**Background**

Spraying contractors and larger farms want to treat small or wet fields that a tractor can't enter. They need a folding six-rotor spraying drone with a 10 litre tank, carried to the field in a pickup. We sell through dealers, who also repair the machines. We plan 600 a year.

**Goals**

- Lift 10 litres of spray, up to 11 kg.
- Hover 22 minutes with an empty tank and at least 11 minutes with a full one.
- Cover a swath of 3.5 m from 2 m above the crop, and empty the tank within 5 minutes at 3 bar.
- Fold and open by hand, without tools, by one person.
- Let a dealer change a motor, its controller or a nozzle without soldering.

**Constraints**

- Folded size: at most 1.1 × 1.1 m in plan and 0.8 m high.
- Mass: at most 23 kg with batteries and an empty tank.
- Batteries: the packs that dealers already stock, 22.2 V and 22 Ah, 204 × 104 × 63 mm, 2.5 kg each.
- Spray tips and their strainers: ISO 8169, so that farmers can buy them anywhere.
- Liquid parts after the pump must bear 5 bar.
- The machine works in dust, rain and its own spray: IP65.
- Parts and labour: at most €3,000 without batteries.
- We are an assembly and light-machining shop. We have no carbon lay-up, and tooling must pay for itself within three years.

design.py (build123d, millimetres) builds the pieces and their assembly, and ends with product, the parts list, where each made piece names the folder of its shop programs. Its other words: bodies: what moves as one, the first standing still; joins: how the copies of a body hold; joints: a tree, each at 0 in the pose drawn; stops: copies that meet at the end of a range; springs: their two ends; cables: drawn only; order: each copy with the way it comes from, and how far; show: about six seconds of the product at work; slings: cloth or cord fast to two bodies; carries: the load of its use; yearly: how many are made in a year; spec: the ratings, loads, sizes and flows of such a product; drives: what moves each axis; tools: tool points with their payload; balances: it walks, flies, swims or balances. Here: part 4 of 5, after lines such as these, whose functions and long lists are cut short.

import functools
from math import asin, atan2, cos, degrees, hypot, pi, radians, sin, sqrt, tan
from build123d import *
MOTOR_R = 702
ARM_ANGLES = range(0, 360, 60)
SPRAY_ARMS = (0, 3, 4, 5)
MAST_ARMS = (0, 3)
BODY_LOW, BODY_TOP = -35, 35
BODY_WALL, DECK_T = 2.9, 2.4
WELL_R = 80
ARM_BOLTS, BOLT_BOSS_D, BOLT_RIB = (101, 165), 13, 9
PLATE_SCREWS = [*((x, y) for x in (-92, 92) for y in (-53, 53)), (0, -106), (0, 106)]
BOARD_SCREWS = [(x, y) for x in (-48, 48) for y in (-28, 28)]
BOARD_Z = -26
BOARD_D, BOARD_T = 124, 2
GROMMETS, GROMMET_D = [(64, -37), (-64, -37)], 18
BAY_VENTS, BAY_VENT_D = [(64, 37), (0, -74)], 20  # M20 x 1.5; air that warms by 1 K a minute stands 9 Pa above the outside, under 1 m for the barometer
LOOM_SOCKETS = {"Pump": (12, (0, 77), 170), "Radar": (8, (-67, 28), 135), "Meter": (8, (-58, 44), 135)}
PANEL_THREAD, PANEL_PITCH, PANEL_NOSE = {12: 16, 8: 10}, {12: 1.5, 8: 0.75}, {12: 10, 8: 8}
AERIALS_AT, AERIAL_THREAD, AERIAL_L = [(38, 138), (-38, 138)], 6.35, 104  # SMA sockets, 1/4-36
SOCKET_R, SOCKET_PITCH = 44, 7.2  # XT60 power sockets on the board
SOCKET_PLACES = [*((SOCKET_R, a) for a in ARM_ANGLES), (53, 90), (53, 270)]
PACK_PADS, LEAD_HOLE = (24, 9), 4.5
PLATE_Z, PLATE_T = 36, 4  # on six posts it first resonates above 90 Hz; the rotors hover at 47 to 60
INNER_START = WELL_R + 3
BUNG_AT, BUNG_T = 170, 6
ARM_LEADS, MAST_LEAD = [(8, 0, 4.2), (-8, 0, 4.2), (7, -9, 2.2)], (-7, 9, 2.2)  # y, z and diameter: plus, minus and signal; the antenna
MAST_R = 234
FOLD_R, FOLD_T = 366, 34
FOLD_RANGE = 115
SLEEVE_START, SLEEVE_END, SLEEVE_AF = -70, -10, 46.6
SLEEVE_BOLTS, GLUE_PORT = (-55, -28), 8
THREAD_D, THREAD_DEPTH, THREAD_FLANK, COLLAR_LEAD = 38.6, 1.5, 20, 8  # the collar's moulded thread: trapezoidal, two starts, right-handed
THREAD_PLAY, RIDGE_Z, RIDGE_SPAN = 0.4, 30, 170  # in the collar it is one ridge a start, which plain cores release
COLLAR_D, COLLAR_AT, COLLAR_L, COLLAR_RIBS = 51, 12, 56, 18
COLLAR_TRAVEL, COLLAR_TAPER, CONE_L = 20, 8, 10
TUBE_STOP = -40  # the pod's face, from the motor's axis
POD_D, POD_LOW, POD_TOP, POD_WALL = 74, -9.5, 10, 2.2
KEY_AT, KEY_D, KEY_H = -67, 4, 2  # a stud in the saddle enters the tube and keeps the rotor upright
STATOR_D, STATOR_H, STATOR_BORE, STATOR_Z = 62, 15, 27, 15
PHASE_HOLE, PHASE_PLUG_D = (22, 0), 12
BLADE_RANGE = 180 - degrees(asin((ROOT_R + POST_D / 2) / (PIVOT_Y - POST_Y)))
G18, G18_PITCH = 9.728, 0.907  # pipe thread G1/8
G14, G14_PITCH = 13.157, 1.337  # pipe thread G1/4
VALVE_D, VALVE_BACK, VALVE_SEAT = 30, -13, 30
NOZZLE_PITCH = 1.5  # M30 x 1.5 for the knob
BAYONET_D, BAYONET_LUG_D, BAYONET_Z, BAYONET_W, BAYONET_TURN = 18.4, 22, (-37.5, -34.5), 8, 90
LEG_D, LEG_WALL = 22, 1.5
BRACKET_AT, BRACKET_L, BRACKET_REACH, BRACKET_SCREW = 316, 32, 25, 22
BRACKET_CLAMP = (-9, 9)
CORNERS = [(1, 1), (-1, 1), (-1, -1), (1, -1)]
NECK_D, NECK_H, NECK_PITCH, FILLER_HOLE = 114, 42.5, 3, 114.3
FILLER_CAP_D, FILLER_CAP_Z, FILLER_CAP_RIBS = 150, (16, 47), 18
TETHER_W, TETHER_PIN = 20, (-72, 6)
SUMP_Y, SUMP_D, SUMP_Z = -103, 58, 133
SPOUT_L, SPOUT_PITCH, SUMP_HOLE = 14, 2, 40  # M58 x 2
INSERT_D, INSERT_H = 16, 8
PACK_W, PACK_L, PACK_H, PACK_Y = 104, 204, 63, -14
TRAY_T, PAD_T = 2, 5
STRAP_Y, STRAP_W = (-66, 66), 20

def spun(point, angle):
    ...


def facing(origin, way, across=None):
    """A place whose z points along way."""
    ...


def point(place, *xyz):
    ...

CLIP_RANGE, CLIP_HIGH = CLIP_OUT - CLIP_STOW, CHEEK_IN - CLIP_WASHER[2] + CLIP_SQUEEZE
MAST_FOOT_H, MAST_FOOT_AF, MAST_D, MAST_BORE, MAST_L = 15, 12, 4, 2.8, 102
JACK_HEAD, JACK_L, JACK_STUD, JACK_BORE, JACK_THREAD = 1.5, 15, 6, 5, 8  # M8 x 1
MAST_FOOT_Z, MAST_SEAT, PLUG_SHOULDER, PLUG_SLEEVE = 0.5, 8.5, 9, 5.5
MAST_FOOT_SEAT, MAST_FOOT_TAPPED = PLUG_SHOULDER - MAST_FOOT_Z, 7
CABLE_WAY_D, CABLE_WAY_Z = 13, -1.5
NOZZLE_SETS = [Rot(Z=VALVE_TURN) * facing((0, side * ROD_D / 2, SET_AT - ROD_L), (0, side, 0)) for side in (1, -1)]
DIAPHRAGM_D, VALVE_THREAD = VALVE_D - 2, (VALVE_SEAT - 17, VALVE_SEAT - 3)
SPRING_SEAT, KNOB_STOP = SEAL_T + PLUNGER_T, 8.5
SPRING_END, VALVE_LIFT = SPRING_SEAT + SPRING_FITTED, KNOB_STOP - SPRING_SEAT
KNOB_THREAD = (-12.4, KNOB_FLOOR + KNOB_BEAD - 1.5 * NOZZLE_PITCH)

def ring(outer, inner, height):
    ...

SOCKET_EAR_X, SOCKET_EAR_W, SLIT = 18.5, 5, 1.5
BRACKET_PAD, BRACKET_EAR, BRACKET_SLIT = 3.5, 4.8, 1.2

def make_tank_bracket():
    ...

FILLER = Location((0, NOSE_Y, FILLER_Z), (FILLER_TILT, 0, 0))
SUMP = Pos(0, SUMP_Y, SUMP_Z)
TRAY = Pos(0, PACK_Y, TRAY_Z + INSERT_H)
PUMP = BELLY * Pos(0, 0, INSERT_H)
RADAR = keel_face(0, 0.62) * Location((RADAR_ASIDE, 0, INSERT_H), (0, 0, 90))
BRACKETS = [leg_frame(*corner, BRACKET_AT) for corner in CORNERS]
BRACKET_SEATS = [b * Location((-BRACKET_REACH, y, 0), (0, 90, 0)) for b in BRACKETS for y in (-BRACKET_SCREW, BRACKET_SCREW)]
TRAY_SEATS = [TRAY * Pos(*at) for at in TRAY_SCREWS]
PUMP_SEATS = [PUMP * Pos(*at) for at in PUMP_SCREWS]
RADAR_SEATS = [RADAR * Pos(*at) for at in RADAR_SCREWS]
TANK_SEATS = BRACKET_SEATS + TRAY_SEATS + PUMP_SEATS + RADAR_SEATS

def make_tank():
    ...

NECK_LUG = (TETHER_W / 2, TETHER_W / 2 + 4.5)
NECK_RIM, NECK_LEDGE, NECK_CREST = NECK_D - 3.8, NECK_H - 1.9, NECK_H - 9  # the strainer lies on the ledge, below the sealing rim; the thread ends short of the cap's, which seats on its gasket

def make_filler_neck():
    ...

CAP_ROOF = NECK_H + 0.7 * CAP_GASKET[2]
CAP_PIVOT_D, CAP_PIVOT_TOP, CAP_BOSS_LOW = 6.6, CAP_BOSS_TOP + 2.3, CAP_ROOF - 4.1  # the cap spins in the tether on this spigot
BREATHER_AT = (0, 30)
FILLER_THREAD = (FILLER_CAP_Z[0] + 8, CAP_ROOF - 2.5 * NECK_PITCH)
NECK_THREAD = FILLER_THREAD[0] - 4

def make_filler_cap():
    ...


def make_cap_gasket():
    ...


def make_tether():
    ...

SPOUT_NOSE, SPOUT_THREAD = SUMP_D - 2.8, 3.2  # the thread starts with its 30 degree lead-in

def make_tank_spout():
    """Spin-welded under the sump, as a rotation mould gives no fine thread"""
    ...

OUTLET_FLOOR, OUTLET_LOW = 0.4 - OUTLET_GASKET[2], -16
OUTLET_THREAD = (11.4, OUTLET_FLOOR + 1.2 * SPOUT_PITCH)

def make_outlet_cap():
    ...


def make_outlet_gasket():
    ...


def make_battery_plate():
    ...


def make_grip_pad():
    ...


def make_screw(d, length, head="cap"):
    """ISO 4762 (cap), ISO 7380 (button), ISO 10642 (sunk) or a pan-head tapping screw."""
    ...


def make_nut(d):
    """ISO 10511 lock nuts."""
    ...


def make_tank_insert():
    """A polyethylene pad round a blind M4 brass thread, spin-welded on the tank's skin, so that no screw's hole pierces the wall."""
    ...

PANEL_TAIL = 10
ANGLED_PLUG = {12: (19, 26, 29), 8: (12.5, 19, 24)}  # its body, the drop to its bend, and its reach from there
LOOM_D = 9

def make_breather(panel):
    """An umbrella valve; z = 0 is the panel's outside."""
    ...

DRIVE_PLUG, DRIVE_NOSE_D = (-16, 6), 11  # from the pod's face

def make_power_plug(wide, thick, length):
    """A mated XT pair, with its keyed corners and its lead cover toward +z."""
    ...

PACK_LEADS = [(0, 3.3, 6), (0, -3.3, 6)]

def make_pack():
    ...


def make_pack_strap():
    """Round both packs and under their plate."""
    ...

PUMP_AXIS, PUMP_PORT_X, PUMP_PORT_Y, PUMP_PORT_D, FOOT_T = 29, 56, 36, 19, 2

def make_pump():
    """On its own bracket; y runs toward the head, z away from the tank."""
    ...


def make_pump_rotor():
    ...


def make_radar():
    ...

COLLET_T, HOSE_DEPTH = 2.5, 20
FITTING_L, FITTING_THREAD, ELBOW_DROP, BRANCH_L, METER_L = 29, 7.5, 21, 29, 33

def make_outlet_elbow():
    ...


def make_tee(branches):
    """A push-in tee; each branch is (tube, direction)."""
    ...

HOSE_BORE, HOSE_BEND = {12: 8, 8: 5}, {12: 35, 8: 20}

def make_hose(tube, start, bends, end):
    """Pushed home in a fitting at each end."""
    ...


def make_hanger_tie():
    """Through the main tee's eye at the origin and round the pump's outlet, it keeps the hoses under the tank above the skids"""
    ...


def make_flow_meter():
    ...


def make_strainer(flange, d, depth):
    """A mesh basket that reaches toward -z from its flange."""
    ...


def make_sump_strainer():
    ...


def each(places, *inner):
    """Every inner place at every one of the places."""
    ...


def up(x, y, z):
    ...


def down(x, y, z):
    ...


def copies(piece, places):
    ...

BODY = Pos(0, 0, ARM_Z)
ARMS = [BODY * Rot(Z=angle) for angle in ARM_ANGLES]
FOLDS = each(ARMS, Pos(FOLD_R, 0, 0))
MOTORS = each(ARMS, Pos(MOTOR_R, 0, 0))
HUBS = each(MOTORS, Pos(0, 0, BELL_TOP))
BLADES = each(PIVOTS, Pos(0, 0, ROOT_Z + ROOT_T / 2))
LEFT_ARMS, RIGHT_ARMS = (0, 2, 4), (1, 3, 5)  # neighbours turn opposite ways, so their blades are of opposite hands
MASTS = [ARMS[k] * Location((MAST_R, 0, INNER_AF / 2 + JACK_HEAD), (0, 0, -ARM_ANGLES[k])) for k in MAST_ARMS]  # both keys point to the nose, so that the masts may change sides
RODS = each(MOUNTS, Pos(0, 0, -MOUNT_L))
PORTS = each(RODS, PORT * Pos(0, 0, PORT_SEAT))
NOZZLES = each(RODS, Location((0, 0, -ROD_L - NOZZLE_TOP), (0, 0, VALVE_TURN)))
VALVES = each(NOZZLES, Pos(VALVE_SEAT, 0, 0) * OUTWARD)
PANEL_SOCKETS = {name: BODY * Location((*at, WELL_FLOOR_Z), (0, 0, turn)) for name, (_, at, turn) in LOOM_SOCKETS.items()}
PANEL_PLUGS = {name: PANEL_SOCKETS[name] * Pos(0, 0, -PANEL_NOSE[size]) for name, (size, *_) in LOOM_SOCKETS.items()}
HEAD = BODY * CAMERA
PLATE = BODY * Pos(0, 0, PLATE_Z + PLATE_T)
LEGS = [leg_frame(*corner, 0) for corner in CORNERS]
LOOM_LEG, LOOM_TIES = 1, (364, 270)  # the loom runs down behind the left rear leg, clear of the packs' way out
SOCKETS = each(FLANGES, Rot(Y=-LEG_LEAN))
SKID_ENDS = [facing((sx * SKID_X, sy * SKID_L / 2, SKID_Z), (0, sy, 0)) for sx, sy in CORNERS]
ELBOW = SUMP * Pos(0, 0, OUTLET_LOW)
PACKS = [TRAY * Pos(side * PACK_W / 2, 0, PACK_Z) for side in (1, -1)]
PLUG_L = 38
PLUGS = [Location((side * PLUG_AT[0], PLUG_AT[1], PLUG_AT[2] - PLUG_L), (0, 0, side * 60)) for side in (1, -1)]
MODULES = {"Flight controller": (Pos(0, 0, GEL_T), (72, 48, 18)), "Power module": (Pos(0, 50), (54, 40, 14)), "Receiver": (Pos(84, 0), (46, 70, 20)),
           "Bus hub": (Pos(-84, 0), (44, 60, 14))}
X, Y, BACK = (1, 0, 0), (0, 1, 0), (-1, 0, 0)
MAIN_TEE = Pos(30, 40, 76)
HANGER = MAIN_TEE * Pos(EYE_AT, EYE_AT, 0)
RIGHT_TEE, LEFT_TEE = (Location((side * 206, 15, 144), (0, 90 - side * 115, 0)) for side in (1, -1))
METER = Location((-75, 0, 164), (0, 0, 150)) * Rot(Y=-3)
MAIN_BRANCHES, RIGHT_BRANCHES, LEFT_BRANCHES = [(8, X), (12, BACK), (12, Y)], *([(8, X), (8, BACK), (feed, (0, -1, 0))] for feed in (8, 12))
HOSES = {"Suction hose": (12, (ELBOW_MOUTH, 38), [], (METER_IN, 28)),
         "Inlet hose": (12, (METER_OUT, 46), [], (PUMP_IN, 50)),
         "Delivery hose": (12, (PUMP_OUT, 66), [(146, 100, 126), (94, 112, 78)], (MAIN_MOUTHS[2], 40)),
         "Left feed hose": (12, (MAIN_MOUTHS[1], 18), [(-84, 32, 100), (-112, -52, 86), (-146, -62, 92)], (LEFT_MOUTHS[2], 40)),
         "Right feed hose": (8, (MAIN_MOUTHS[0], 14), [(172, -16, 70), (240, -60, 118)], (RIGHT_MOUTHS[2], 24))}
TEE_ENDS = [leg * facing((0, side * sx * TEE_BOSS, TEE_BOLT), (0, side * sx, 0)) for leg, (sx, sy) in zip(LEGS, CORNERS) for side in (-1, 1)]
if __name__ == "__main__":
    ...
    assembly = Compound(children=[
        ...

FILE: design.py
        *copies(make_tank_bracket(), BRACKETS),  # Tank bracket
        *copies(make_screw(3, 10), each(BRACKETS, *(facing((SOCKET_EAR_X, BRACKET_EAR, z), (0, 1, 0)) for z in BRACKET_CLAMP))),  # Bracket screw
        Location() * make_tank(),  # Tank-1
        *copies(make_tank_insert(), TANK_SEATS),  # Tank insert
        *copies(make_screw(4, 10), each(BRACKET_SEATS, up(0, 0, BRACKET_PAD))),  # Tank screw
        *copies(make_screw(4, 8, "button"), each(TRAY_SEATS, up(0, 0, TRAY_T)) + each(PUMP_SEATS + RADAR_SEATS, up(0, 0, FOOT_T))),  # Seat screw
        FILLER * make_filler_neck(),  # Filler neck-1
        FILLER * up(0, 0, NECK_LEDGE) * make_strainer(NECK_D - 8.8, NECK_D - 15, 58),  # Filler strainer-1
        FILLER * down(0, 0, CAP_ROOF) * make_cap_gasket(),  # Cap gasket-1
        FILLER * make_filler_cap(),  # Filler cap-1
        FILLER * make_tether(),  # Tether-1
        FILLER * up(*BREATHER_AT, FILLER_CAP_Z[1]) * make_breather(FILLER_CAP_Z[1] - CAP_ROOF),  # Breather-1
        FILLER * up(0, 0, CAP_PIVOT_TOP) * ring(9, 3.2, 0.8),  # Tether washer-1
        FILLER * up(0, 0, CAP_PIVOT_TOP + 0.8) * make_screw(2.9, 9.5, "pan"),  # Tether screw-1
        FILLER * facing((-TETHER_W / 2, *TETHER_PIN), X) * ring(6, 3.2, TETHER_W),  # Tether spacer-1
        FILLER * facing((NECK_LUG[1], *TETHER_PIN), X) * make_screw(3, 35),  # Tether bolt-1
        FILLER * facing((-NECK_LUG[1], *TETHER_PIN), BACK) * make_nut(3),  # Tether nut-1
        SUMP * make_tank_spout(),  # Tank spout-1
        SUMP * up(0, 0, OUTLET_FLOOR) * make_outlet_gasket(),  # Outlet gasket-1
        SUMP * make_outlet_cap(),  # Outlet cap-1
        SUMP * up(0, 0, OUTLET_FLOOR) * make_sump_strainer(),  # Sump strainer-1
        ELBOW * make_outlet_elbow(),  # Outlet elbow-1
        PUMP * make_pump(),  # Pump-1
        PUMP * make_pump_rotor(),  # Pump rotor-1
        RADAR * make_radar(),  # Radar-1
        METER * make_flow_meter(),  # Flow meter-1
        MAIN_TEE * make_tee(MAIN_BRANCHES),  # Main tee-1
        RIGHT_TEE * make_tee(RIGHT_BRANCHES),  # Right tee-1
        LEFT_TEE * make_tee(LEFT_BRANCHES),  # Left tee-1
        Location() * make_hose(*HOSES["Suction hose"]),  # Suction hose-1
        Location() * make_hose(*HOSES["Inlet hose"]),  # Inlet hose-1
        Location() * make_hose(*HOSES["Delivery hose"]),  # Delivery hose-1
        Location() * make_hose(*HOSES["Left feed hose"]),  # Left feed hose-1
        Location() * make_hose(*HOSES["Right feed hose"]),  # Right feed hose-1
        HANGER * make_hanger_tie(),  # Hanger tie-1
        TRAY * make_battery_plate(),  # Battery plate-1
        TRAY * up(0, 0, TRAY_T) * make_grip_pad(),  # Grip pad-1
        *copies(make_pack(), PACKS),  # Battery pack
        *copies(make_pack_strap(), [TRAY * up(0, y, 0) for y in STRAP_Y]),  # Pack strap
        *copies(make_power_plug(21, 10.5, PLUG_L), PLUGS),  # Battery plug
    ])

# Product ----------------------------------------------------------------------------------------------------------------

def named(piece, *numbers):
    return [f"{piece}-{n + 1}" for n in numbers]


def of(piece, k, count=1):
    """The copies of a piece that belong to the k-th arm, leg or nozzle, which has count of them."""
    return named(piece, *range(k * count, (k + 1) * count))


def one(piece, k=0):
    return f"{piece}-{k + 1}"


def way(place, *xyz):
    return [round(v, 6) for v in Vector(point(place, *xyz)) - place.position]


def thread(male, d, pitch, start, end):
    return {"male": male, "d": d, "pitch": pitch, "from": list(start), "to": list(end)}


def axial(male, d, pitch, z0, z1, at=(0, 0)):
    return thread(male, d, pitch, (*at, z0), (*at, z1))


def made(name, material, finish, **more):
    return {name: {"folder": name.lower().replace(" ", "_"), "material": material, "finish": finish, **more}}


def unit(bought, material, finish, grams, **more):
    return {"bought": bought, "material": material, "finish": finish, "grams": grams, **more}


NYLON, ALLOY, EXTRUDED, CAST, STAINLESS = "PA6-GF30", "aluminium 6061-T6", "aluminium 6063-T6", "aluminium A380", "stainless steel 303"
BLACK, DARK, CARBON, WHITE, HOSE = "#1b1b1a plastic", "#2e2e2c plastic", "#3c3c3a plastic", "#dedbd0 plastic", "#dcd8cc rubber"
GREY_PAINT, GREY, SLATE, BLACK_COAT = "#7c7c78 paint", "#7c7c78 anodised", "#666663 anodised", "#151514 anodised"
PUMP_NAME = "brushless motor 12-14S 60 W with diaphragm pump head, 5 L/min, 5 bar bypass valve, PWM driver (100 V peak) and bracket"
MOTOR_NAME = "frameless outrunner motor 6215, 180 KV, 48 V, 80 A peak"
FITTINGS = {"Rod fitting": "push-in fitting R1/8 with coated thread, 8 mm tube", "Outlet elbow": "push-in elbow G1/4 with its O-ring, 12 mm tube", "Main tee": "push-in reducing tee 12-12-8 mm",
            "Right tee": "push-in tee 8 mm", "Left tee": "push-in reducing tee 8-12-8 mm"}
# name, locking thread, kind, rating, and the grams of socket and plug; no plug fits another's socket
CONNECTORS = [("Pump", 12, "M12 A, 4 pins", "250 V, 4 A", 20, 23), ("Radar", 8, "M8 A, 4 pins", "30 V, 3 A", 5.8, 6), ("Meter", 8, "M8 A, 3 pins", "60 V, 3 A", 5.8, 6)]
SCREWS = {"Board screw": "ISO7380 M3x8", "Plate screw": "ISO7380 M3x10", "Canopy screw": "ISO7380 M3x8", "Camera bolt": "ISO4762 M3x10", "Camera nut": "ISO10511 M3", "Lamp board screw": "TAPPING 2.9x9.5",
          "Arm bolt": "ISO4762 M4x60", "Arm nut": "ISO10511 M4", "Sleeve bolt": "ISO4762 M4x55", "Sleeve nut": "ISO10511 M4", "Fold bolt": "ISO4762 M5x50", "Fold nut": "ISO7040 M5",
          "Clip bolt": "ISO4762 M4x50", "Clip nut": "ISO10511 M4", "Clamp screw": "ISO4762 M3x12", "Shaft screw": "ISO7380 M4x10",
          "Controller screw": "ISO7380 M3x8", "Cover screw": "ISO7380 M3x10", "Hub screw": "ISO4762 M3x12", "Strap screw": "ISO4762 M4x14",
          "Mount screw": "ISO10642 M3x10", "Flange screw": "ISO4762 M4x12", "Socket bolt": "ISO4762 M3x16", "Socket nut": "ISO10511 M3", "Tee bolt": "ISO7380 M4x40",
          "Tee nut": "ISO10511 M4", "Bracket screw": "ISO4762 M3x10", "Tank screw": "ISO4762 M4x10", "Seat screw": "ISO7380 M4x8", "Tether screw": "TAPPING 2.9x9.5",
          "Tether bolt": "ISO4762 M3x35", "Tether nut": "ISO10511 M3", "Rod set screw": "ISO4026 M4x6",
          "Sleeve washer": "ISO7089 M4", "Tee washer": "ISO7089 M4", "Socket washer": "ISO7089 M3"}
PIECES = {
    **made("Centre body", NYLON, DARK), **made("Canopy", "PC-ABS", DARK), **made("Canopy gasket", "foam", "black rubber"),

    **made("Controller plate", "phenolic laminate", BLACK), **made("Distribution board", "FR4", "black"), **made("Lamp board", "FR4", "white"),
    **made("Camera housing", "PC-ABS", DARK), **made("Camera face", "acrylic", "#050505 plastic"), **made("Camera bezel", "acrylic", "#121212 plastic"),
    **made("Socket cap", NYLON, DARK), **made("Socket ring", NYLON, BLACK), **made("Socket gasket", "foam", "black rubber"),
    **made("Arm bung", "silicone", "black rubber"), **made("Mast bung", "silicone", "black rubber"), **made("Tube bush", "PA6", BLACK),
    **made("Arm spacer", ALLOY, GREY), **made("Hinge spacer", ALLOY, GREY), **made("Long hinge spacer", ALLOY, GREY), **made("Leg spacer", ALLOY, GREY),
    **made("Inner hinge", NYLON, CARBON), **made("Arm clip", "PA6", BLACK),
    **made("Outer hinge", NYLON, "#555552 plastic"), **made("Collar", NYLON, BLACK), **made("Collar ring", NYLON, "#555552 plastic"),
    **made("Mast foot", ALLOY, BLACK_COAT, threads=[axial(False, JACK_THREAD, 1, 0, MAST_FOOT_TAPPED)]),
    **made("Motor pod", CAST, GREY_PAINT), **made("Clamp cap", CAST, GREY_PAINT), **made("Pod cover", "aluminium 5052-H32", GREY), **made("Rod cover", "aluminium 5052-H32", GREY),
    **made("Bell", ALLOY, GREY), **made("Motor shaft", STAINLESS, "stainless steel"), **made("Bearing spacer", STAINLESS, "stainless steel"), **made("Inner spacer", STAINLESS, "stainless steel"),
    **made("Propeller hub", ALLOY, GREY), **made("Hub strap", ALLOY, GREY),
    **made("Left blade", NYLON, CARBON), **made("Right blade", NYLON, CARBON),
    **made("Rod mount", ALLOY, GREY), **made("Spray rod", ALLOY, BLACK_COAT),
    **made("Nozzle body", "PP-GF30", BLACK, threads=[thread(True, VALVE_D, NOZZLE_PITCH, *((x, 0, 0) for x in VALVE_THREAD))]),
    **made("Valve knob", "PP-GF30", BLACK, threads=[axial(False, VALVE_D, NOZZLE_PITCH, *KNOB_THREAD)]),
    **made("Nozzle outlet", "PP-GF30", BLACK), **made("Nozzle cap", "acetal (POM)", "#3fb04a plastic"),
    **made("Diaphragm", "rubber FKM", "black rubber"), **made("Tip seal", "rubber FKM", "black rubber"),
    **made("Valve plunger", "acetal (POM)", WHITE), **made("Valve spring", "stainless steel 304", "stainless steel"),
    **made("Leg socket", NYLON, CARBON), **made("Skid tee", NYLON, "#4a4a47 plastic"),
    **made("Skid sleeve", "foam", "#181818 rubber"), **made("Tank bracket", EXTRUDED, SLATE),
    **made("Tank", "HDPE", WHITE), **made("Tank spout", "HDPE", WHITE, threads=[axial(True, SUMP_D, SPOUT_PITCH, SPOUT_THREAD, SPOUT_L)]),
    **made("Filler neck", "HDPE", BLACK, threads=[axial(True, NECK_D, NECK_PITCH, NECK_THREAD, NECK_CREST)]),
    **made("Filler cap", "PP", WHITE, threads=[axial(False, NECK_D, NECK_PITCH, *FILLER_THREAD)]),
    **made("Cap gasket", "foam", "black rubber"), **made("Outlet gasket", "rubber EPDM", "black rubber"), **made("Tether", "rubber EPDM", "black rubber"),
    **made("Outlet cap", "PP", BLACK, threads=[axial(False, SUMP_D, SPOUT_PITCH, *OUTLET_THREAD), axial(False, G14, G14_PITCH, OUTLET_LOW, OUTLET_FLOOR)]),
    **made("Battery plate", "aluminium 5052-H32", BLACK_COAT), **made("Grip pad", "foam", "black rubber"),
    **{name: {"bought": size, "finish": "stainless steel"} for name, size in SCREWS.items()}, "Nozzle set screw": {"bought": "ISO7380 M3x5", "finish": "blackened stainless steel"},
    "Insert M3": {"bought": "INSERT M3x6"}, "Insert M4": {"bought": "INSERT M4x8"}, "Fold washer": {"bought": "NYLON M5"}, "Canopy washer": {"bought": "NYLON M3"},
    "Bearing outer ring": {"bought": "BEARING 6900"}, "Bearing inner ring": {"bought": "BEARING 6900"},
    "Rod O-ring": {"bought": "ORING 17x1.5", "material": "rubber FKM"}, "Nozzle O-ring": {"bought": "ORING 11x1.5", "material": "rubber FKM"},
    "Friction washer": unit("wave spring washer for a shaft of 8, 14 x 8.2 x 0.15, 25 N, stainless", "stainless spring steel 301", "stainless steel", 0.119, flexible=True),
    "Preload washer": unit("wave spring washer for a 22 mm bearing, 21.6 x 17.8 x 0.3, 30 N", "spring steel", "bright steel", 0.277, flexible=True),
    "Blade washer": unit("shim washer DIN 988 8 x 14 x 0.5, stainless", "stainless steel 304", "stainless steel", 0.4),
    "Thermal pad": unit("self-adhesive thermal gap pad 30 x 30 x 1.5, 3 W/mK", "silicone", "#8890a0 rubber", 3.8),
    "Clip washer": unit("rubber washer 10 x 4.3 x 1", "rubber EPDM", "black rubber", 0.1),
    "Arm washer": unit("bonded sealing washer M4, 12 x 1.5", "stainless steel 304", "stainless steel", 1.1),
    "Blade pin": unit("dowel pin ISO 2338 8 m6 x 18, stainless A4", "stainless steel 316", "stainless steel", 7.2),
    "Tube pin": unit("slotted spring pin ISO 8752 4 x 8, stainless", "stainless spring steel 301", "stainless steel", 0.45),
    "Leg pin": unit("slotted spring pin ISO 8752 4 x 28, stainless", "stainless spring steel 301", "stainless steel", 1.65),
    "Cable tie": unit("cable tie 3.6 x 200, nylon, 180 N", "pa66", BLACK, 0.96, flexible=True),
    "Hanger tie": unit("cable tie 2.5 x 300, nylon, 80 N", "pa66", WHITE, 0.8, flexible=True),
    "Hose clip": unit("plastic-coated P-clip 10 mm, band 9 x 0.4, M4, stainless", "stainless steel 304", "stainless steel", 2),
    "Mast socket": unit("sealed keyed 4-pole panel socket with M8 x 1 locking thread", "brass", "black paint", 7, threads=[axial(True, JACK_THREAD, 1, 0, JACK_STUD)]),
    "Mast plug": unit("keyed 4-pole plug for a 4 mm mast", "brass", "black paint", 1.5),
    "Bay vent": unit("ePTFE membrane vent M20 x 1.5 with its O-ring, IP67, 750 l/h at 70 mbar", "PA6", BLACK, 5, threads=[axial(True, BAY_VENT_D, 1.5, 0, 10)]),
    "Vent nut": unit("lock nut M20 x 1.5, nylon", "PA6", BLACK, 1.4, threads=[axial(False, BAY_VENT_D, 1.5, 0, 6)]),
    **{f"{name} socket": unit(f"sealed panel socket {kind}, IEC 61076-2, {rating}, with solder cups", "brass", "nickel", grams,
                              threads=[axial(True, PANEL_THREAD[size], PANEL_PITCH[size], 0, -PANEL_NOSE[size]), axial(False, size, 1, -1, -PANEL_NOSE[size])])
       for name, size, kind, rating, grams, _ in CONNECTORS},
    **{f"{name} plug": unit(f"sealed right-angle plug {kind}, IEC 61076-2, {rating}", "PA6", BLACK, grams, threads=[axial(True, size, 1, 0, PANEL_NOSE[size] - 3)]) for name, size, kind, rating, _, grams in CONNECTORS},
    "Pump socket nut": unit("panel nut M16 x 1.5", "brass", "nickel", 2.8, threads=[axial(False, PANEL_THREAD[12], PANEL_PITCH[12], 0, 3)]),
    "Sensor socket nut": unit("panel nut M10 x 0.75", "brass", "nickel", 1, threads=[axial(False, PANEL_THREAD[8], PANEL_PITCH[8], 0, 2.5)]),
    "Aerial": unit("2.4 GHz whip aerial on an SMA bulkhead socket, with its coaxial lead", "TPU", BLACK, 14, threads=[axial(True, AERIAL_THREAD, 0.706, 0, 9)]),
    "Aerial nut": unit("SMA nut 1/4-36", "brass", "brass", 0.4, threads=[axial(False, AERIAL_THREAD, 0.706, 0, 2)]),
    "Gel pad": unit("self-adhesive damping gel pad 14 x 14 x 5", "silicone", "#4878b0 rubber", 1),
    "Current sensor": unit("Hall current sensor 5 V, 300 A, for a lead to 8 mm", "PA6", BLACK, 6),
    "Drive plug": unit("sealed keyed 3-pole plug, 2 x 45 A and signal, overmoulded", "TPU", "black rubber", 8),
    "Phase plug": unit("sealed keyed 3-pole plug, 60 A", "PA6", "#e0a020 plastic", 5),
    "Drain valve": unit("umbrella drain valve for a 4 mm hole", "silicone", "black rubber", 0.2),
    "Tether washer": unit("large washer ISO7093 M3, 9 x 0.8", "stainless steel 304", "stainless steel", 0.3),
    "Tether spacer": unit("aluminium round spacer M3 x 20, plain, outside 6", "aluminium", "aluminium", 1.1),
    "Breather": unit("two-way breather valve for a 4 mm hole, relief at 0.02 bar", "silicone", "black rubber", 0.2),
    "Shaft washer": unit("large washer ISO7093 M4, 12 x 1", "stainless steel 304", "stainless steel", 0.8),
    "Tank insert": unit("spin-weld pad 16 x 8 with a blind M4 brass thread", "HDPE", WHITE, 2.5, threads=[axial(False, 4, 0.7, 0, 0.8 - INSERT_H)]),
    **{name: unit(f"blind rubber grommet for a {d} mm hole, {panel} mm panel", "rubber EPDM", "black rubber", 1)
       for name, d, panel in (("Pack grommet", GROMMET_D, DECK_T), ("Camera grommet", 8, 5), ("Radar grommet", 8, DECK_T))},
    "Power socket": unit("XT60 board socket with its plug, 60 A", "PA6", "#e0a020 plastic", 7),
    "Battery plug": unit("XT90-S anti-spark plug and socket, 90 A, 180 A peak", "PA6", "#d9a032 plastic", 15),
    "Flight controller": unit("flight controller with inertial sensors and barometer, 5 V 5 W", "aluminium", "black paint", 87),
    "Power module": unit("power module 12-14S (100 V peak) to 12 V and 5 V, 40 W, fused", "aluminium", "black paint", 41),
    "Receiver": unit("air unit: control, telemetry and video on one time-shared 2.4 GHz link, two aerial ports, 12 V 5 W", "aluminium", "#30384a paint", 74),
    "Bus hub": unit("CAN bus hub 12 V 1 W", "ABS", BLACK, 35),
    "Antenna": unit("GNSS receiver with compass, 5 V 0.5 W", "ASA", DARK, 45), "Mast": unit("pultruded carbon fibre tube 4 x 2.8", "carbon fibre", BLACK, 1.1),
    # The carbon tubes come cut and drilled from their maker
    "Arm tube": unit("roll-wrapped carbon fibre tube 30 x 27", "carbon fibre", CARBON, 61), "Skid": unit("roll-wrapped carbon fibre tube 30 x 28", "carbon fibre", "#555552 plastic", 80),
    **dict.fromkeys(("Inner arm", "Mast arm"), unit("roll-wrapped carbon fibre tube, octagon 40 x 37", "carbon fibre", CARBON, 80)),
    **dict.fromkeys(("Leg", "Mirrored leg"), unit("roll-wrapped carbon fibre tube 22 x 19", "carbon fibre", CARBON, 73)),
    "Camera": unit("camera module 12 V 1 W with its lens", "glass", "#b4b8d2 plastic", 14), "Lamp lens": unit("LED collimator lens 26 mm", "acrylic", "#e8e8e0 plastic", 5),
    "Stator": unit(MOTOR_NAME, "electrical steel M270-35A", "copper", 215), "Magnet ring": unit(MOTOR_NAME, "steel", "steel", 80),
    "Speed controller": unit("potted FOC motor controller 12-14S (100 V peak), 80 A", "epoxy", BLACK, 45),
    "Tip strainer": unit("nozzle strainer ISO 8169, 100 mesh", "PP", "#3fb04a plastic", 1), "Spray tip": unit("flat fan spray tip 110-015, ISO 8169", "acetal (POM)", BLACK, 4),
    "Filler strainer": unit("tank filler basket strainer 100 mm, 30 mesh", "PP", WHITE, 18), "Sump strainer": unit("suction strainer G1/4, 50 mesh", "PP", WHITE, 3, threads=[axial(True, G14, G14_PITCH, 0, -5)]),
    "Skid plug": unit("rubber plug for 30 x 1 tube", "rubber EPDM", "#3c3c3a rubber", 4),
    "Pump": unit(PUMP_NAME, "PA6-GF30", BLACK, 300), "Pump rotor": unit(PUMP_NAME, "stainless steel 420", "stainless steel", 90),
    "Front radar": unit("sealed millimetre-wave obstacle radar 12 V 2 W, IP67", "PC", BLACK, 40),
    "Radar": unit("sealed millimetre-wave radar 12 V 2 W, IP67", "PC", BLACK, 95), "Flow meter": unit("turbine flow meter 5 V, 12 mm push-in ends", "acetal (POM)", BLACK, 40),
    "Rod fitting": unit(FITTINGS["Rod fitting"], "acetal (POM)", BLACK, 6, threads=[axial(True, G18, G18_PITCH, 0, -FITTING_THREAD)]),
    "Outlet elbow": unit(FITTINGS["Outlet elbow"], "acetal (POM)", BLACK, 22, threads=[axial(True, G14, G14_PITCH, 0, 8)]),
    **{name: unit(FITTINGS[name], "acetal (POM)", BLACK, grams) for name, grams in (("Main tee", 17), ("Right tee", 11), ("Left tee", 13))},
    **{name: {"bought": f"polyurethane tube {tube} x {HOSE_BORE[tube]}", "material": "TPU", "finish": HOSE, "tube": tube} for name, (tube, *_) in HOSES.items()},
    "Battery pack": unit("lithium polymer pack 6S 22.2 V 22 Ah 25C, with 200 A fuse link, protection board and thermistor", "lithium polymer", "#6e6e6b plastic", 2500),
    "Pack strap": unit("hook-and-loop battery strap 20 mm", "fabric", "#5c5c59 plastic", 12),
}

SIX, FOUR = range(6), range(4)
TUBE_OF, BUNG_OF = ({k: one(mast, MAST_ARMS.index(k)) if k in MAST_ARMS else one(plain, k - sum(m < k for m in MAST_ARMS)) for k in SIX} for mast, plain in (("Mast arm", "Inner arm"), ("Mast bung", "Arm bung")))
LEG_OF = {k: one(("Leg", "Mirrored leg")[k % 2], k // 2) for k in FOUR}
COVER_OF = {k: one("Rod cover", SPRAY_ARMS.index(k)) if k in SPRAY_ARMS else one("Pod cover", k - sum(m < k for m in SPRAY_ARMS)) for k in SIX}
BLADES_OF = {k: of("Left blade" if k in LEFT_ARMS else "Right blade", k // 2, 2) for k in SIX}


def group_of(k, counts):
    return [name for piece, count in counts.items() for name in of(piece, k, count)]


NOZZLE_PARTS = {"Rod mount": 1, "Mount screw": 2, "Spray rod": 1, "Rod O-ring": 1, "Rod set screw": 1, "Rod fitting": 1, "Nozzle body": 1, "Nozzle outlet": 1, "Nozzle O-ring": 1, "Nozzle set screw": 2,
                "Diaphragm": 1, "Valve spring": 1, "Valve knob": 1, "Tip strainer": 1, "Tip seal": 1, "Spray tip": 1, "Nozzle cap": 1}
ARM_PARTS = {"Outer hinge": 1, "Collar ring": 1, "Fold washer": 2, "Arm tube": 1, "Tube bush": 1, "Tube pin": 2, "Motor pod": 1, "Drive plug": 1, "Phase plug": 1, "Clamp cap": 1, "Clamp screw": 4,
             "Bearing outer ring": 2, "Bearing spacer": 1, "Preload washer": 1, "Stator": 1, "Speed controller": 1, "Controller screw": 2, "Thermal pad": 1, "Cover screw": 4}
ROTOR_PARTS = {"Bell": 1, "Magnet ring": 1, "Motor shaft": 1, "Bearing inner ring": 2, "Inner spacer": 1, "Shaft washer": 1, "Shaft screw": 1, "Propeller hub": 1, "Hub screw": 4, "Blade pin": 2,
               "Blade washer": 6, "Friction washer": 2, "Hub strap": 1, "Strap screw": 2}
BODIES = {"frame": ["Centre body-1"], "cap": ["Filler cap-1", "Cap gasket-1", "Breather-1", "Tether washer-1", "Tether screw-1"], "pump rotor": ["Pump rotor-1"]}
JOINTS, STOPS, JOINS, DRIVES, SPRINGS = [], [], [], [], []
UP, DOWN = [0, 0, 1], [0, 0, -1]
FLOOR_GROMMETS = ["Pack grommet-1", "Pack grommet-2", "Radar grommet-1", "Drain valve-1"]
TAPED = [one(module) for module in MODULES if module != "Flight controller"]
UNLOCKED = 360 * COLLAR_TRAVEL / COLLAR_LEAD
CAP_OFF = 360 * (NECK_H - FILLER_THREAD[0]) / NECK_PITCH
for k in SIX:
    n, after = k + 1, (k + 1) % 6 + 1
    arm, rotor, fold = f"arm {n}", f"rotor {n}", FOLDS[k]
    spray = SPRAY_ARMS.index(k) if k in SPRAY_ARMS else None
    BODIES[arm] = [*group_of(k, ARM_PARTS), COVER_OF[k], *([] if spray is None else group_of(spray, NOZZLE_PARTS))]
    BODIES.update({f"collar {n}": of("Collar", k), f"clip {n}": of("Arm clip", k), rotor: group_of(k, ROTOR_PARTS)})
    JOINTS += [
        {"name": f"fold {n}", "type": "hinge", "on": "frame", "moves": arm, "at": point(fold, 0, FOLD_T, 0), "axis": UP, "range": [0, FOLD_RANGE],
         "after": {f"collar {n}": UNLOCKED, f"blade {n}a": 90, f"blade {n}b": -90, f"collar {after}": UNLOCKED, f"blade {after}a": 90, f"blade {after}b": -90, f"fold {after}": 90},
         "holds_by": [one("Fold washer", 2 * k), one("Inner hinge", k)]},
        {"name": f"collar {n}", "type": "screw", "on": arm, "moves": f"collar {n}", "at": point(fold, COLLAR_AT, 0, 0), "axis": way(fold, 1, 0, 0), "pitch": COLLAR_LEAD, "range": [0, UNLOCKED]},
        {"name": f"clip {n}", "type": "hinge", "on": "frame", "moves": f"clip {n}", "at": point(fold, 0, -FOLD_T, 0), "axis": UP, "range": [0, CLIP_RANGE], "holds_by": [one("Clip washer", 2 * k), one("Arm clip", k)]},
        {"name": rotor, "type": "hinge", "on": arm, "moves": rotor, "at": point(HUBS[k], 0, 0, 0), "axis": UP}]
    STOPS += [{"joint": f"fold {n}", "at": at, "between": [one("Outer hinge", k), one("Inner hinge", k)]} for at in (0, FOLD_RANGE)]
    STOPS += [{"joint": f"collar {n}", "at": 0, "between": [one("Collar", k), one("Inner hinge", k)]},
              {"joint": f"collar {n}", "at": UNLOCKED, "between": [one("Collar", k), one("Collar ring", k)]},
              *({"joint": f"clip {n}", "at": at, "between": [one("Arm clip", k), one("Inner hinge", k)]} for at in (0, CLIP_RANGE))]
    for m, letter in enumerate("ab"):
        blade, copy = f"blade {n}{letter}", BLADES_OF[k][m]
        BODIES[blade] = [copy]
        JOINTS.append({"name": blade, "type": "hinge", "on": rotor, "moves": blade, "at": point(BLADES[2 * k + m], 0, 0, 0), "axis": UP, "range": [-BLADE_RANGE, BLADE_RANGE],
                       "holds_by": [one("Blade washer", 6 * k + 3 * m + 1), copy]})
        STOPS += [{"joint": blade, "at": at, "between": [copy, one("Propeller hub", k)]} for at in (-BLADE_RANGE, BLADE_RANGE)]
        JOINS += [[one("Blade pin", 2 * k + m), one("Propeller hub", k), "press"], [one("Tube pin", 2 * k + m), one("Outer hinge", k), "press"],
                  [one("Bearing outer ring", 2 * k + m), one("Motor pod", k), "glue"]]
    JOINS += [[one("Arm tube", k), one("Outer hinge", k), "glue"], [one("Arm tube", k), one("Clamp cap", k), "clamp"], [one("Inner hinge", k), TUBE_OF[k], "glue"],
              [one("Socket ring", k), TUBE_OF[k], "glue"], [one("Socket gasket", k), one("Socket ring", k), "glue"],
              [BUNG_OF[k], TUBE_OF[k], "press"], [one("Tube bush", k), one("Arm tube", k), "glue"], [one("Collar ring", k), one("Outer hinge", k), "glue"],
              [one("Drive plug", k), one("Motor pod", k), "press"], [one("Phase plug", k), one("Motor pod", k), "glue"],
              [one("Stator", k), one("Motor pod", k), "glue"], [one("Magnet ring", k), one("Bell", k), "glue"], [one("Motor shaft", k), one("Bell", k), "press"],
              [one("Thermal pad", k), one("Speed controller", k), "glue"], [one("Insert M3", k), one("Socket cap", k), "press"]]
    # 180 rpm/V gives 0.053 N m/A: 28 A rated, 57 A peak. The full machine hovers at about 1.4 N m and 3,600 rpm; this propeller takes the peak at 5,300 rpm
    DRIVES.append({"joint": rotor, "by": [one("Stator", k), one("Magnet ring", k)], "rated": 1.5, "peak": 3, "speed": 39000, "brake": False})
JOINTS += [{"name": "cap", "type": "screw", "on": "frame", "moves": "cap", "at": point(FILLER, 0, 0, 0), "axis": way(FILLER, 0, 0, 1), "pitch": NECK_PITCH, "range": [0, CAP_OFF], "comes_out": True},
           {"name": "pump", "type": "hinge", "on": "frame", "moves": "pump rotor", "at": point(PUMP, 0, 0, PUMP_AXIS), "axis": way(PUMP, 0, 1, 0)}]
# Above 0.7 bar the liquid lifts each diaphragm and its plunger off the seat; below, the spring shuts the nozzle
DRIP_VALVES = [f"valve {k + 1}" for k in FOUR]
for k, (name, valve) in enumerate(zip(DRIP_VALVES, VALVES)):
    arm, plunger = f"arm {SPRAY_ARMS[k] + 1}", one("Valve plunger", k)
    BODIES[name] = [plunger]
    JOINTS.append({"name": name, "type": "slide", "on": arm, "moves": name, "at": point(valve, 0, 0, SPRING_SEAT), "axis": way(valve, 0, 0, 1), "range": [0, VALVE_LIFT]})
    STOPS += [{"joint": name, "at": at, "between": [plunger, one(piece, k)]} for at, piece in ((0, "Diaphragm"), (VALVE_LIFT, "Valve knob"))]
    SPRINGS.append({"copy": one("Valve spring", k), "from": [name, point(valve, 0, 0, SPRING_SEAT)], "to": [arm, point(valve, 0, 0, SPRING_END)]})
# The packs' plugs hang on their leads
for k, plug in enumerate(PLUGS):
    name = f"plug {k + 1}"
    BODIES[name] = [one("Battery plug", k)]
    JOINTS.append({"name": name, "type": "ball", "on": "frame", "moves": name, "at": point(plug, 0, 0, PLUG_L), "axis": UP, "slack": True})
STOPS.append({"joint": "cap", "at": 0, "between": ["Cap gasket-1", "Filler neck-1"]})
DRIVES.append({"joint": "pump", "by": ["Pump-1", "Pump rotor-1"], "rated": 0.19, "peak": 0.4, "speed": 18000, "brake": False})
BODY_INSERTS = named("Insert M3", *range(6, 6 + len(PLATE_SCREWS) + len(BOARD_SCREWS)))
JOINS += [*([insert, "Centre body-1", "press"] for insert in (*BODY_INSERTS, *named("Insert M4", *range(16)))),
          *([grommet, "Centre body-1", "snap"] for grommet in (*FLOOR_GROMMETS, "Camera grommet-1")), ["Front radar-1", "Centre body-1", "glue"], ["Current sensor-1", "Distribution board-1", "glue"],
          *([pad, piece, "glue"] for pad in named("Gel pad", *FOUR) for piece in ("Controller plate-1", "Flight controller-1")),
          *([socket, "Distribution board-1", "solder"] for socket in named("Power socket", *range(len(SOCKET_PLACES)))),
          *([module, "Controller plate-1", "glue"] for module in TAPED), ["Canopy gasket-1", "Canopy-1", "glue"], ["Camera face-1", "Camera housing-1", "glue"],
          *([lens, "Camera face-1", "glue"] for lens in ("Lamp lens-1", "Lamp lens-2", "Camera-1", "Camera bezel-1")),
          *([one(a, k), one(b, k), "glue"] for k in (0, 1) for a, b in (("Mast", "Mast plug"), ("Mast", "Antenna"), ("Mast socket", "Mast arm"))),
          *([LEG_OF[k], one(piece, k), "clamp"] for k in FOUR for piece in ("Leg socket", "Tank bracket")), *([one("Leg pin", k), one("Leg socket", k), "press"] for k in FOUR),
          *([tie, LEG_OF[LOOM_LEG], "tie"] for tie in named("Cable tie", 0, 1)), *([one(piece, k), one("Nozzle outlet", k), how] for k in FOUR for piece, how in (("Nozzle body", "weld"), ("Nozzle cap", "snap"))),
          *([one(piece, k), one("Skid", int(CORNERS[k][0] < 0)), how] for k in FOUR for piece, how in (("Skid tee", "glue"), ("Skid sleeve", "press"), ("Skid plug", "press"))),
          *([insert, "Tank-1", "weld"] for insert in named("Tank insert", *range(len(TANK_SEATS)))),
          ["Filler neck-1", "Tank-1", "weld"], ["Cap gasket-1", "Filler cap-1", "press"], ["Breather-1", "Filler cap-1", "snap"], ["Tank spout-1", "Tank-1", "weld"], ["Filler strainer-1", "Filler neck-1", "rests"],
          *([one(hose), one(fitting), "press"] for hose, *fittings in (("Suction hose", "Outlet elbow", "Flow meter"), ("Inlet hose", "Flow meter", "Pump"), ("Delivery hose", "Pump", "Main tee"),
                                                                     ("Left feed hose", "Main tee", "Left tee"), ("Right feed hose", "Main tee", "Right tee")) for fitting in fittings),
          *(["Hanger tie-1", held, "tie"] for held in ("Pump-1", "Main tee-1")), ["Grip pad-1", "Battery plate-1", "glue"],
          *([strap, held, "tie"] for strap in named("Pack strap", 0, 1) for held in ("Battery pack-1", "Battery pack-2", "Battery plate-1"))]


# Order of assembly. Screws go into metal threads with medium thread locker, and both bearings into each pod with retaining compound.
# The camera's face and the modules are stuck on with tape that peels off for service.
# Each socket ring is bonded in a jig that locates on the arm's inner end. The arm is pushed home against its gasket, and its two bolts are drawn up to 1 N m, 1.25 kN each.
# Each arm's loom is made on the bench with its bung and plugs, and drawn through the arm before the cross bolts go in.
# Blades are paired to 0.1 g, and each rotor is balanced. The tank is tried for leaks once its neck and spout are welded.

def put(names, direction=UP, travel=40):
    return {"put": [names] if isinstance(names, str) else names, "from": direction, "travel": travel}


def laid(hose):
    return {"put": [hose], "in_place": "threaded"}


def built(name, first, *steps):
    return {"group": name, "steps": [{"put": [first]}, *steps]}


def cross_bolt(name, spacer, n, head, *clips):
    """The bolt goes in with its washer and spacer; the other washer, any clip and the nut follow from the far side."""
    back = [-c for c in head]
    return [built(f"{name.lower()} bolt {n + 1}", one(f"{name} bolt", n), put(one(f"{name} washer", 2 * n), back, 70), put(spacer, back, 70)),
            put(f"@{name.lower()} bolt {n + 1}", head, 70), put(one(f"{name} washer", 2 * n + 1), back, 15), *(put(clip, back, 15) for clip in clips), put(one(f"{name} nut", n), back, 15)]


def arm_steps(k):
    out, back, side = way(ARMS[k], 1, 0, 0), way(ARMS[k], -1, 0, 0), way(ARMS[k], 0, -1, 0)
    mast = [put(one("Mast socket", MAST_ARMS.index(k)))] if k in MAST_ARMS else []
    hose_clip = of("Hose clip", SPRAY_ARMS.index(k)) if k in SPRAY_ARMS else []
    return [built(f"tube {k + 1}", one("Arm tube", k), put(one("Tube bush", k), back, 15)),
            built(f"outer arm {k + 1}", one("Outer hinge", k), put(f"@tube {k + 1}", out, 90), put(one("Tube pin", 2 * k)), put(one("Tube pin", 2 * k + 1), DOWN),
                  {"put": [one("Collar", k)], "path": [way(ARMS[k], u, 0, 0) for u in (RIDGE_Z + 2, 280)], "lead": COLLAR_LEAD, "at": point(FOLDS[k], 0, 0, 0)},
                  put(one("Collar ring", k), out, 300), put(one("Fold washer", 2 * k)), put(one("Fold washer", 2 * k + 1), DOWN)),
            built(f"clip {k + 1}", one("Arm clip", k), put(one("Clip washer", 2 * k)), put(one("Clip washer", 2 * k + 1), DOWN)),
            built(f"whole arm {k + 1}", TUBE_OF[k], put(BUNG_OF[k], back, 105), *mast, put(one("Socket ring", k), back, 130), put(one("Socket gasket", k), back, 130), put(one("Inner hinge", k), out, 80),
                  *cross_bolt("Sleeve", one("Hinge spacer", k), 2 * k, UP, *hose_clip), *cross_bolt("Sleeve", one("Long hinge spacer", k), 2 * k + 1, UP),
                  put(f"@outer arm {k + 1}", out, 60), put(one("Fold bolt", k), UP, 70), put(one("Fold nut", k), DOWN),
                  put(f"@clip {k + 1}", side), put(one("Clip bolt", k), UP, 70), put(one("Clip nut", k), DOWN)),
            put(f"@whole arm {k + 1}", out, 130),
            built(f"socket cap {k + 1}", one("Socket cap", k), put(one("Insert M3", k))), put(f"@socket cap {k + 1}", UP, 50),
            *(step for n in (2 * k, 2 * k + 1) for step in cross_bolt("Arm", one("Arm spacer", n), n, UP))]


def drive_steps(k):
    upper, lower = ([one("Bearing outer ring", n), one("Bearing inner ring", n)] for n in (2 * k + 1, 2 * k))
    spray = SPRAY_ARMS.index(k) if k in SPRAY_ARMS else None
    mount = [] if spray is None else [built(f"cover {k + 1}", COVER_OF[k], put(one("Rod mount", spray), DOWN), put(of("Mount screw", spray, 2)))]
    return [built(f"bell {k + 1}", one("Bell", k), put(one("Magnet ring", k), DOWN), put(one("Motor shaft", k), UP, 50)),
            *mount,
            built(f"drive {k + 1}", one("Motor pod", k), put(upper, DOWN, 60), put(one("Phase plug", k)), put(one("Stator", k)), put(f"@bell {k + 1}", UP, 50),
                  *(put(one(piece, k), DOWN, 60) for piece in ("Inner spacer", "Bearing spacer", "Preload washer")), put(lower, DOWN, 60),
                  *(put(one(piece, k), DOWN) for piece in ("Shaft washer", "Shaft screw", "Speed controller")), put(of("Controller screw", k, 2), DOWN),
                  put(one("Drive plug", k), way(ARMS[k], -1, 0, 0), 60), put(one("Thermal pad", k), DOWN),
                  put(f"@cover {k + 1}" if mount else COVER_OF[k], DOWN), put(of("Cover screw", k, 4), DOWN)),
            {"put": [f"@drive {k + 1}"], "path": [[0, 0, -KEY_H - 0.5], way(ARMS[k], 60, 0, 0)]}]


def nozzle_steps(k):
    knob, port = way(VALVES[k], 0, 0, 1), way(PORTS[k], 0, 0, 1)
    return [built(f"tip {k + 1}", one("Nozzle cap", k), put(one("Spray tip", k), UP, 60), put(one("Tip seal", k)), put(one("Tip strainer", k))),
            built(f"rod {k + 1}", one("Spray rod", k), put(one("Rod O-ring", k), UP, 10), put(one("Rod fitting", k), port)),
            built(f"nozzle {k + 1}", one("Nozzle body", k), put(one("Nozzle outlet", k), DOWN), *(put(one(piece, k), knob, 50) for piece in ("Diaphragm", "Valve plunger", "Valve spring", "Valve knob")),
                  {**put(f"@tip {k + 1}", DOWN), "turn": {"at": point(NOZZLES[k], 0, 0, 0), "axis": UP, "angle": -BAYONET_TURN}},
                  put(one("Nozzle O-ring", k), UP, 10), put(f"@rod {k + 1}"), *(put(one("Nozzle set screw", 2 * k + n), way(RODS[k] * place, 0, 0, 1), 10) for n, place in enumerate(NOZZLE_SETS))),
            put(f"@nozzle {k + 1}", DOWN), put(one("Rod set screw", k), way(RODS[k], 0, 1, 0), 10)]


def gear_steps(side):
    legs = [k for k in FOUR if CORNERS[k][0] == (1, -1)[side]]
    steps = []
    for k in legs:
        end, along, left, right = way(SKID_ENDS[k], 0, 0, 1), way(LEGS[k], 0, 0, 1), way(SOCKETS[k], 0, -1, 0), way(SOCKETS[k], 0, 1, 0)
        steps += [put(one("Skid tee", k), end, 240), put(one("Skid sleeve", k), end, 190), put(one("Skid plug", k), end),
                  built(f"leg socket {k + 1}", one("Leg socket", k), put(of("Socket washer", 2 * k, 2), left, 15), put(of("Socket bolt", k, 2), left, 25),
                        put(of("Socket washer", 2 * k + 1, 2), right, 15), put(of("Socket nut", k, 2), right, 15)),
                  built(f"leg {k + 1}", LEG_OF[k], put(one("Tank bracket", k), along, 220), put(of("Bracket screw", k, 2), way(BRACKETS[k], 0, 1, 0), 20),
                        put(f"@leg socket {k + 1}", along, 60), put(one("Leg pin", k), right, 35)),
                  put(f"@leg {k + 1}", along, 60), *cross_bolt("Tee", one("Leg spacer", k), k, way(TEE_ENDS[2 * k], 0, 0, 1))]
    return [built(f"gear {side + 1}", one("Skid", side), *steps), put(f"@gear {side + 1}", DOWN)]


def all_of(piece, count):
    return named(piece, *range(count))


FRONT, FILL, UNDER = way(HEAD, 0, 0, 1), way(FILLER, 0, 0, 1), way(PUMP, 0, 0, 1)
SHIMS = all_of("Blade washer", 36)
TANK_STEPS = [*(put(one("Tank insert", n), way(seat, 0, 0, 1), 15) for n, seat in enumerate(TANK_SEATS)), put("Filler neck-1", FILL), put("Tank spout-1", DOWN),
              built("outlet", "Outlet cap-1", put("Outlet gasket-1"), put("Sump strainer-1"), put("Outlet elbow-1", DOWN)), put("@outlet", DOWN, 60),
              put(["Pump-1", "Pump rotor-1"], UNDER), put(of("Seat screw", 1, 4), UNDER, 20),
              put("Radar-1", way(RADAR, 0, 0, 1), 15), put(of("Seat screw", 2, 4), way(RADAR, 0, 0, 1), 15),
              put("Battery plate-1"), put(of("Seat screw", 0, 4)), put("Grip pad-1")]
ORDER = [{"put": ["Centre body-1"]}, put(BODY_INSERTS, UP, 80), put(all_of("Insert M4", 16), DOWN), put(FLOOR_GROMMETS, DOWN),
         put(all_of("Bay vent", 2), DOWN), put(all_of("Vent nut", 2), UP, 80),
         put([one(f"{name} socket") for name in LOOM_SOCKETS], UP, 80), put(["Pump socket nut-1", *all_of("Sensor socket nut", 2)], DOWN),
         {"put": ["Front radar-1"], "path": [[0, 1.5, 0], [0, 0, -40]]}, put(all_of("Aerial", 2), DOWN, 50), put(all_of("Aerial nut", 2)),
         built("power board", "Distribution board-1", put(all_of("Power socket", len(SOCKET_PLACES))), put("Current sensor-1")), put("@power board", UP, 80), put(all_of("Board screw", 4), UP, 80),
         put("Camera housing-1", FRONT), put(all_of("Camera bolt", 2), FRONT, 60), put(all_of("Camera nut", 2), way(HEAD, 0, 0, -1), 8), put("Camera grommet-1", FRONT, 60), put("Lamp board-1", FRONT),
         put(all_of("Lamp board screw", 2), FRONT), built("camera face", "Camera face-1", put(["Lamp lens-1", "Lamp lens-2", "Camera-1", "Camera bezel-1"], FRONT)), put("@camera face", FRONT),
         *(step for k in SIX for step in arm_steps(k)),
         *(step for k in SIX for step in drive_steps(k)), put(all_of("Clamp cap", 6)), put(all_of("Clamp screw", 24)),
         *gear_steps(0), *gear_steps(1), put(all_of("Flange screw", 16), DOWN, 14),
         built("tank", "Tank-1", *TANK_STEPS), put("@tank", DOWN, 420), *(put(one("Tank screw", n), way(seat, 0, 0, 1), 20) for n, seat in enumerate(BRACKET_SEATS)),
         put("Filler strainer-1", FILL, 70), built("filler cap", "Filler cap-1", put("Cap gasket-1", way(FILLER, 0, 0, -1)), put("Breather-1", FILL)), put("@filler cap", FILL),
         built("tether", "Tether-1", put("Tether spacer-1", [1, 0, 0])), {"put": ["@tether"], "path": [way(FILLER, 0, 0, 2.6), way(FILLER, 0, -30, 2)]},
         put("Tether bolt-1", [1, 0, 0], 45), put("Tether nut-1", [-1, 0, 0]), put("Tether washer-1", FILL, 20), put("Tether screw-1", FILL, 20),
         *(step for k in FOUR for step in nozzle_steps(k)),
         laid("Suction hose-1"), put("Flow meter-1", way(METER, 1, 0, 0), 25), laid("Inlet hose-1"), laid("Delivery hose-1"), put("Main tee-1", [0, -1, 0], 25),
         laid("Left feed hose-1"), laid("Right feed hose-1"), put(["Right tee-1", "Left tee-1"], [0, 1, 0], 25), {"put": ["Hanger tie-1"], "in_place": "tied"},
         put([one(f"{name} plug") for name in LOOM_SOCKETS], DOWN, 15), {"put": all_of("Cable tie", 2), "in_place": "tied"},
         built("avionics", "Controller plate-1", put(TAPED), put(all_of("Gel pad", 4)), put("Flight controller-1")), put("@avionics"), put(all_of("Plate screw", 6)),

         built("canopy", "Canopy-1", put("Canopy gasket-1", DOWN)), put("@canopy", UP, 60), put(all_of("Canopy washer", 6), UP, 70), put(all_of("Canopy screw", 6), UP, 70),
         *(step for k in (0, 1) for step in (built(f"mast {k + 1}", one("Mast plug", k), put(one("Mast", k)), put(one("Mast foot", k), UP, 130), put(one("Antenna", k))), put(f"@mast {k + 1}"))),
         put("Battery pack-1", [0, 1, 0], 280), put("Battery pack-2", [0, 1, 0], 280), {"put": all_of("Pack strap", 2), "in_place": "wound"},
         put("Battery plug-1", [1, 0, 0]), put("Battery plug-2", [-1, 0, 0]),
         put(all_of("Propeller hub", 6)), put(all_of("Hub screw", 24)), put(all_of("Blade pin", 12)), put(SHIMS[0::3]), put(all_of("Friction washer", 12)), put(SHIMS[1::3]),
         put([*all_of("Left blade", 6), *all_of("Right blade", 6)]), put(SHIMS[2::3]), put(all_of("Hub strap", 6)), put(all_of("Strap screw", 12))]


# Cables and hoses

def cable(d, finish, *stretches):
    """Each stretch is a body, a place, and points in that place; the cable runs smoothly through them all."""
    stops = [(body, Vector(point(place, *p))) for body, place, *points in stretches for p in points]
    spots = [p for _, p in stops]
    ways = [((b - p).normalized() if b != p else Vector()) + ((p - a).normalized() if a != p else Vector()) for a, p, b in zip(spots[:1] + spots, spots, spots[1:] + spots[-1:])]
    return {"d": d, "finish": finish, "through": [[body, [round(c, 2) for c in p], [round(c, 4) for c in w.normalized()]] for (body, p), w in zip(stops, ways)]}


def mouth(place, body="frame", leaving=True):
    """The end of a hose in a push-in fitting."""
    return (body, place, *((0, 0, z) for z in ((-HOSE_DEPTH, -8, 4, 12) if leaving else (12, 4, -8, -HOSE_DEPTH))))


def route(*points):
    return ("frame", Location(), *points)


RED, LEAD, SIGNAL = "#b02018 rubber", "black rubber", "#e0e0d8 rubber"
COIL_R, COIL_PITCH, COIL_START = 12, 50, MAST_R - 50


def to_bung(y, z):
    return [(r, y, z) for r in (INNER_START - 4, *ARM_BOLTS, BUNG_AT, BUNG_AT + BUNG_T + 1)]


def along_arm(y, z):
    """A lead's way from the well to the fold. Two loose turns give it 80 mm of slack; the fold takes 70."""
    phase = degrees(atan2(z, y))
    return [*to_bung(y, z), *((COIL_START + COIL_PITCH * n / 4, *spun((COIL_R, 0), phase + 90 * n)) for n in range(1, 9)), *((FOLD_R + u, y, z) for u in SLEEVE_BOLTS)]


def to_drive(k, d, colour, y, z, *start):
    """A lead from the body to the drive's plug."""
    back = MOTOR_R + TUBE_STOP + DRIVE_PLUG[0]
    return cable(d, colour, *start, ("frame", ARMS[k], (FOLD_R + SLEEVE_END, 1.6 * y, 1.6 * z)), (f"arm {k + 1}", ARMS[k], (FOLD_R + 45, 1.6 * y, 1.6 * z), *((r, y, z + CABLE_WAY_Z) for r in (back - 20, back))))


CABLES = []
for k in SIX:
    arm, sx = f"arm {k + 1}", 1 if cos(radians(ARM_ANGLES[k])) > 0 else -1
    for t, (y, z, d), colour in zip((1, -1), ARM_LEADS, (RED, LEAD)):
        CABLES.append(to_drive(k, d, colour, 2.6 * t, 1.6, ("frame", ARMS[k], (SOCKET_R, SOCKET_PITCH / 2 * t, BOARD_Z + BOARD_T + 22), (SOCKET_R + 14, 5 * t, 10), *along_arm(y, z))))
    y = 14 * sin(radians(ARM_ANGLES[k]))
    CABLES.append(to_drive(k, ARM_LEADS[2][2], SIGNAL, 0, -1.5, ("frame", PLATE, (sx * 34, y, 10), (sx * 42, y, 8), (sx * 48, 1.5 * y, -1), (sx * 47, 2.6 * y, -14)),
                           ("frame", ARMS[k], (WELL_R - 14, 13, 4), *along_arm(*ARM_LEADS[2][:2]))))
    for n, colour in enumerate((RED, LEAD, "#2040a0 rubber")):
        x, y = spun((2.2, 0), 120 * n)
        CABLES.append(cable(3.4, colour, (arm, MOTORS[k], *((PHASE_HOLE[0] + x, y, z) for z in (POD_TOP - 4, STATOR_Z - 2)))))
for side, name, plug, grommet, pack in zip((1, -1), ("plug 1", "plug 2"), PLUGS, GROMMETS, PACKS):
    for t, colour, pad in ((1, RED, PACK_PADS[side < 0]), (-1, LEAD, PACK_PADS[side > 0])):
        gx, gy = grommet
        CABLES.append(cable(6, colour, (name, plug, (4 * t, 0, PLUG_L), (4 * t, 0, PLUG_L + 6)), route((side * 186, -7 + 4 * t, 484), (side * 140, -10 + 4 * t, 492), (side * 92, -27 + 4 * t, 490)),
                            ("frame", BODY, *((gx, gy + t * PACK_LEADS[0][1], BODY_LOW + z) for z in (-7, -1, 10)), (side * 50, -27 + 3.3 * t, 6), (side * (pad + 4), -5, 4), (side * pad, 0, BOARD_Z + BOARD_T + 10), (side * pad, 0, BOARD_Z + BOARD_T))))
        CABLES.append(cable(6, colour, (name, plug, (4 * t, 0, 0), (4 * t, 0, -4)), route((side * 192, 4 + 4 * t, 390), (side * 160, 14 + 4 * t, 404), (side * 128, 20 + 4 * t, 412)), ("frame", pack, (side * PACK_W / 2, 34 + 4 * t, 45))))
for k, arm in enumerate(MAST_ARMS):
    y, z, d = MAST_LEAD
    CABLES += [cable(d, LEAD, ("frame", MASTS[k], (0, 0, MAST_SEAT + MAST_L), (0, 0, MAST_SEAT))),
               cable(d, LEAD, ("frame", MASTS[k], (0, 0, -JACK_HEAD - JACK_L)),
                     ("frame", ARMS[arm], (MAST_R - 2.5, 0, 0), (MAST_R - 12, 0, -1), (MAST_R - 36, -2, 2), *to_bung(y, z)[::-1], (WELL_R - 12, y, 16), (52, y, 30), (48, y, PLATE_Z + 7), (42, y, PLATE_Z + 18), (34, y, PLATE_Z + 20)))]
# In the bay: the pump's supply and signal and the leads of height radar and flow meter, each from its source to its socket
for name, d, side, points in (("Pump", 4.5, -2.5, [(0, 53, -2), (1, 58, 12), (2, 72, 10)]), ("Pump", 2.2, 3, [(-34, 16, 55), (-43, 19, 52), (-48, 34, 36), (-40, 48, 24), (-12, 68, 14)]),
                              ("Radar", 3, 0, [(-64, 20, 47), (-54, 23, 46), (-49, 26, 36), (-58, 28, 18)]), ("Meter", 3, 0, [(-34, 12, 55), (-42, 15, 51), (-46, 30, 38), (-52, 41, 20)])):
    CABLES.append(cable(d, LEAD, ("frame", BODY, *points), ("frame", PANEL_SOCKETS[name], *((side, 0, PANEL_TAIL + z) for z in (12, 0)))))
# Outside, one sheathed cable from each plug down the leg to its unit: diameter, place in the loom, and its way to the leg and from it
LOOM = {"Pump": (5, (0, -1.9), [(-76, 90, 480), (-128, 90, 466)], [(-206, 102, 222), (-150, 132, 216), (-80, 146, 221)], ("frame", PUMP, (-44, -42, PUMP_AXIS), (-26, -42, PUMP_AXIS))),
        "Radar": (3, (-1.7, 2), [(-110, 72, 482), (-134, 82, 464)], [(-208, 92, 218), (-150, 78, 200), (-74, 46, 186), (-40, 6, 176)], ("frame", RADAR, (0, 44, 9), (0, 29, 9))),
        "Meter": (3, (1.7, 2), [(-102, 80, 484), (-130, 84, 468)], [(-203, 86, 216), (-152, 68, 206), (-106, 26, 202)], ("frame", METER, (6, -3, 23), (0, 0, 13)))}
for name, (d, (u, v), above, below, last) in LOOM.items():
    (_, drop, reach), behind = ANGLED_PLUG[LOOM_SOCKETS[name][0]], (LEG_D + LOOM_D) / 2
    CABLES.append(cable(d, LEAD, ("frame", PANEL_PLUGS[name], (reach, 0, -drop), (reach + 12, 0, -drop)), route(*above),
                        ("frame", LEGS[LOOM_LEG], *((u, v - behind - off, z) for z, off in ((LOOM_TIES[0] + 56, 3), (LOOM_TIES[0], 0), (BRACKET_AT + 20, 4), (BRACKET_AT - 20, 4), (LOOM_TIES[1], 0), (LOOM_TIES[1] - 24, 2)))),
                        route(*below), last))
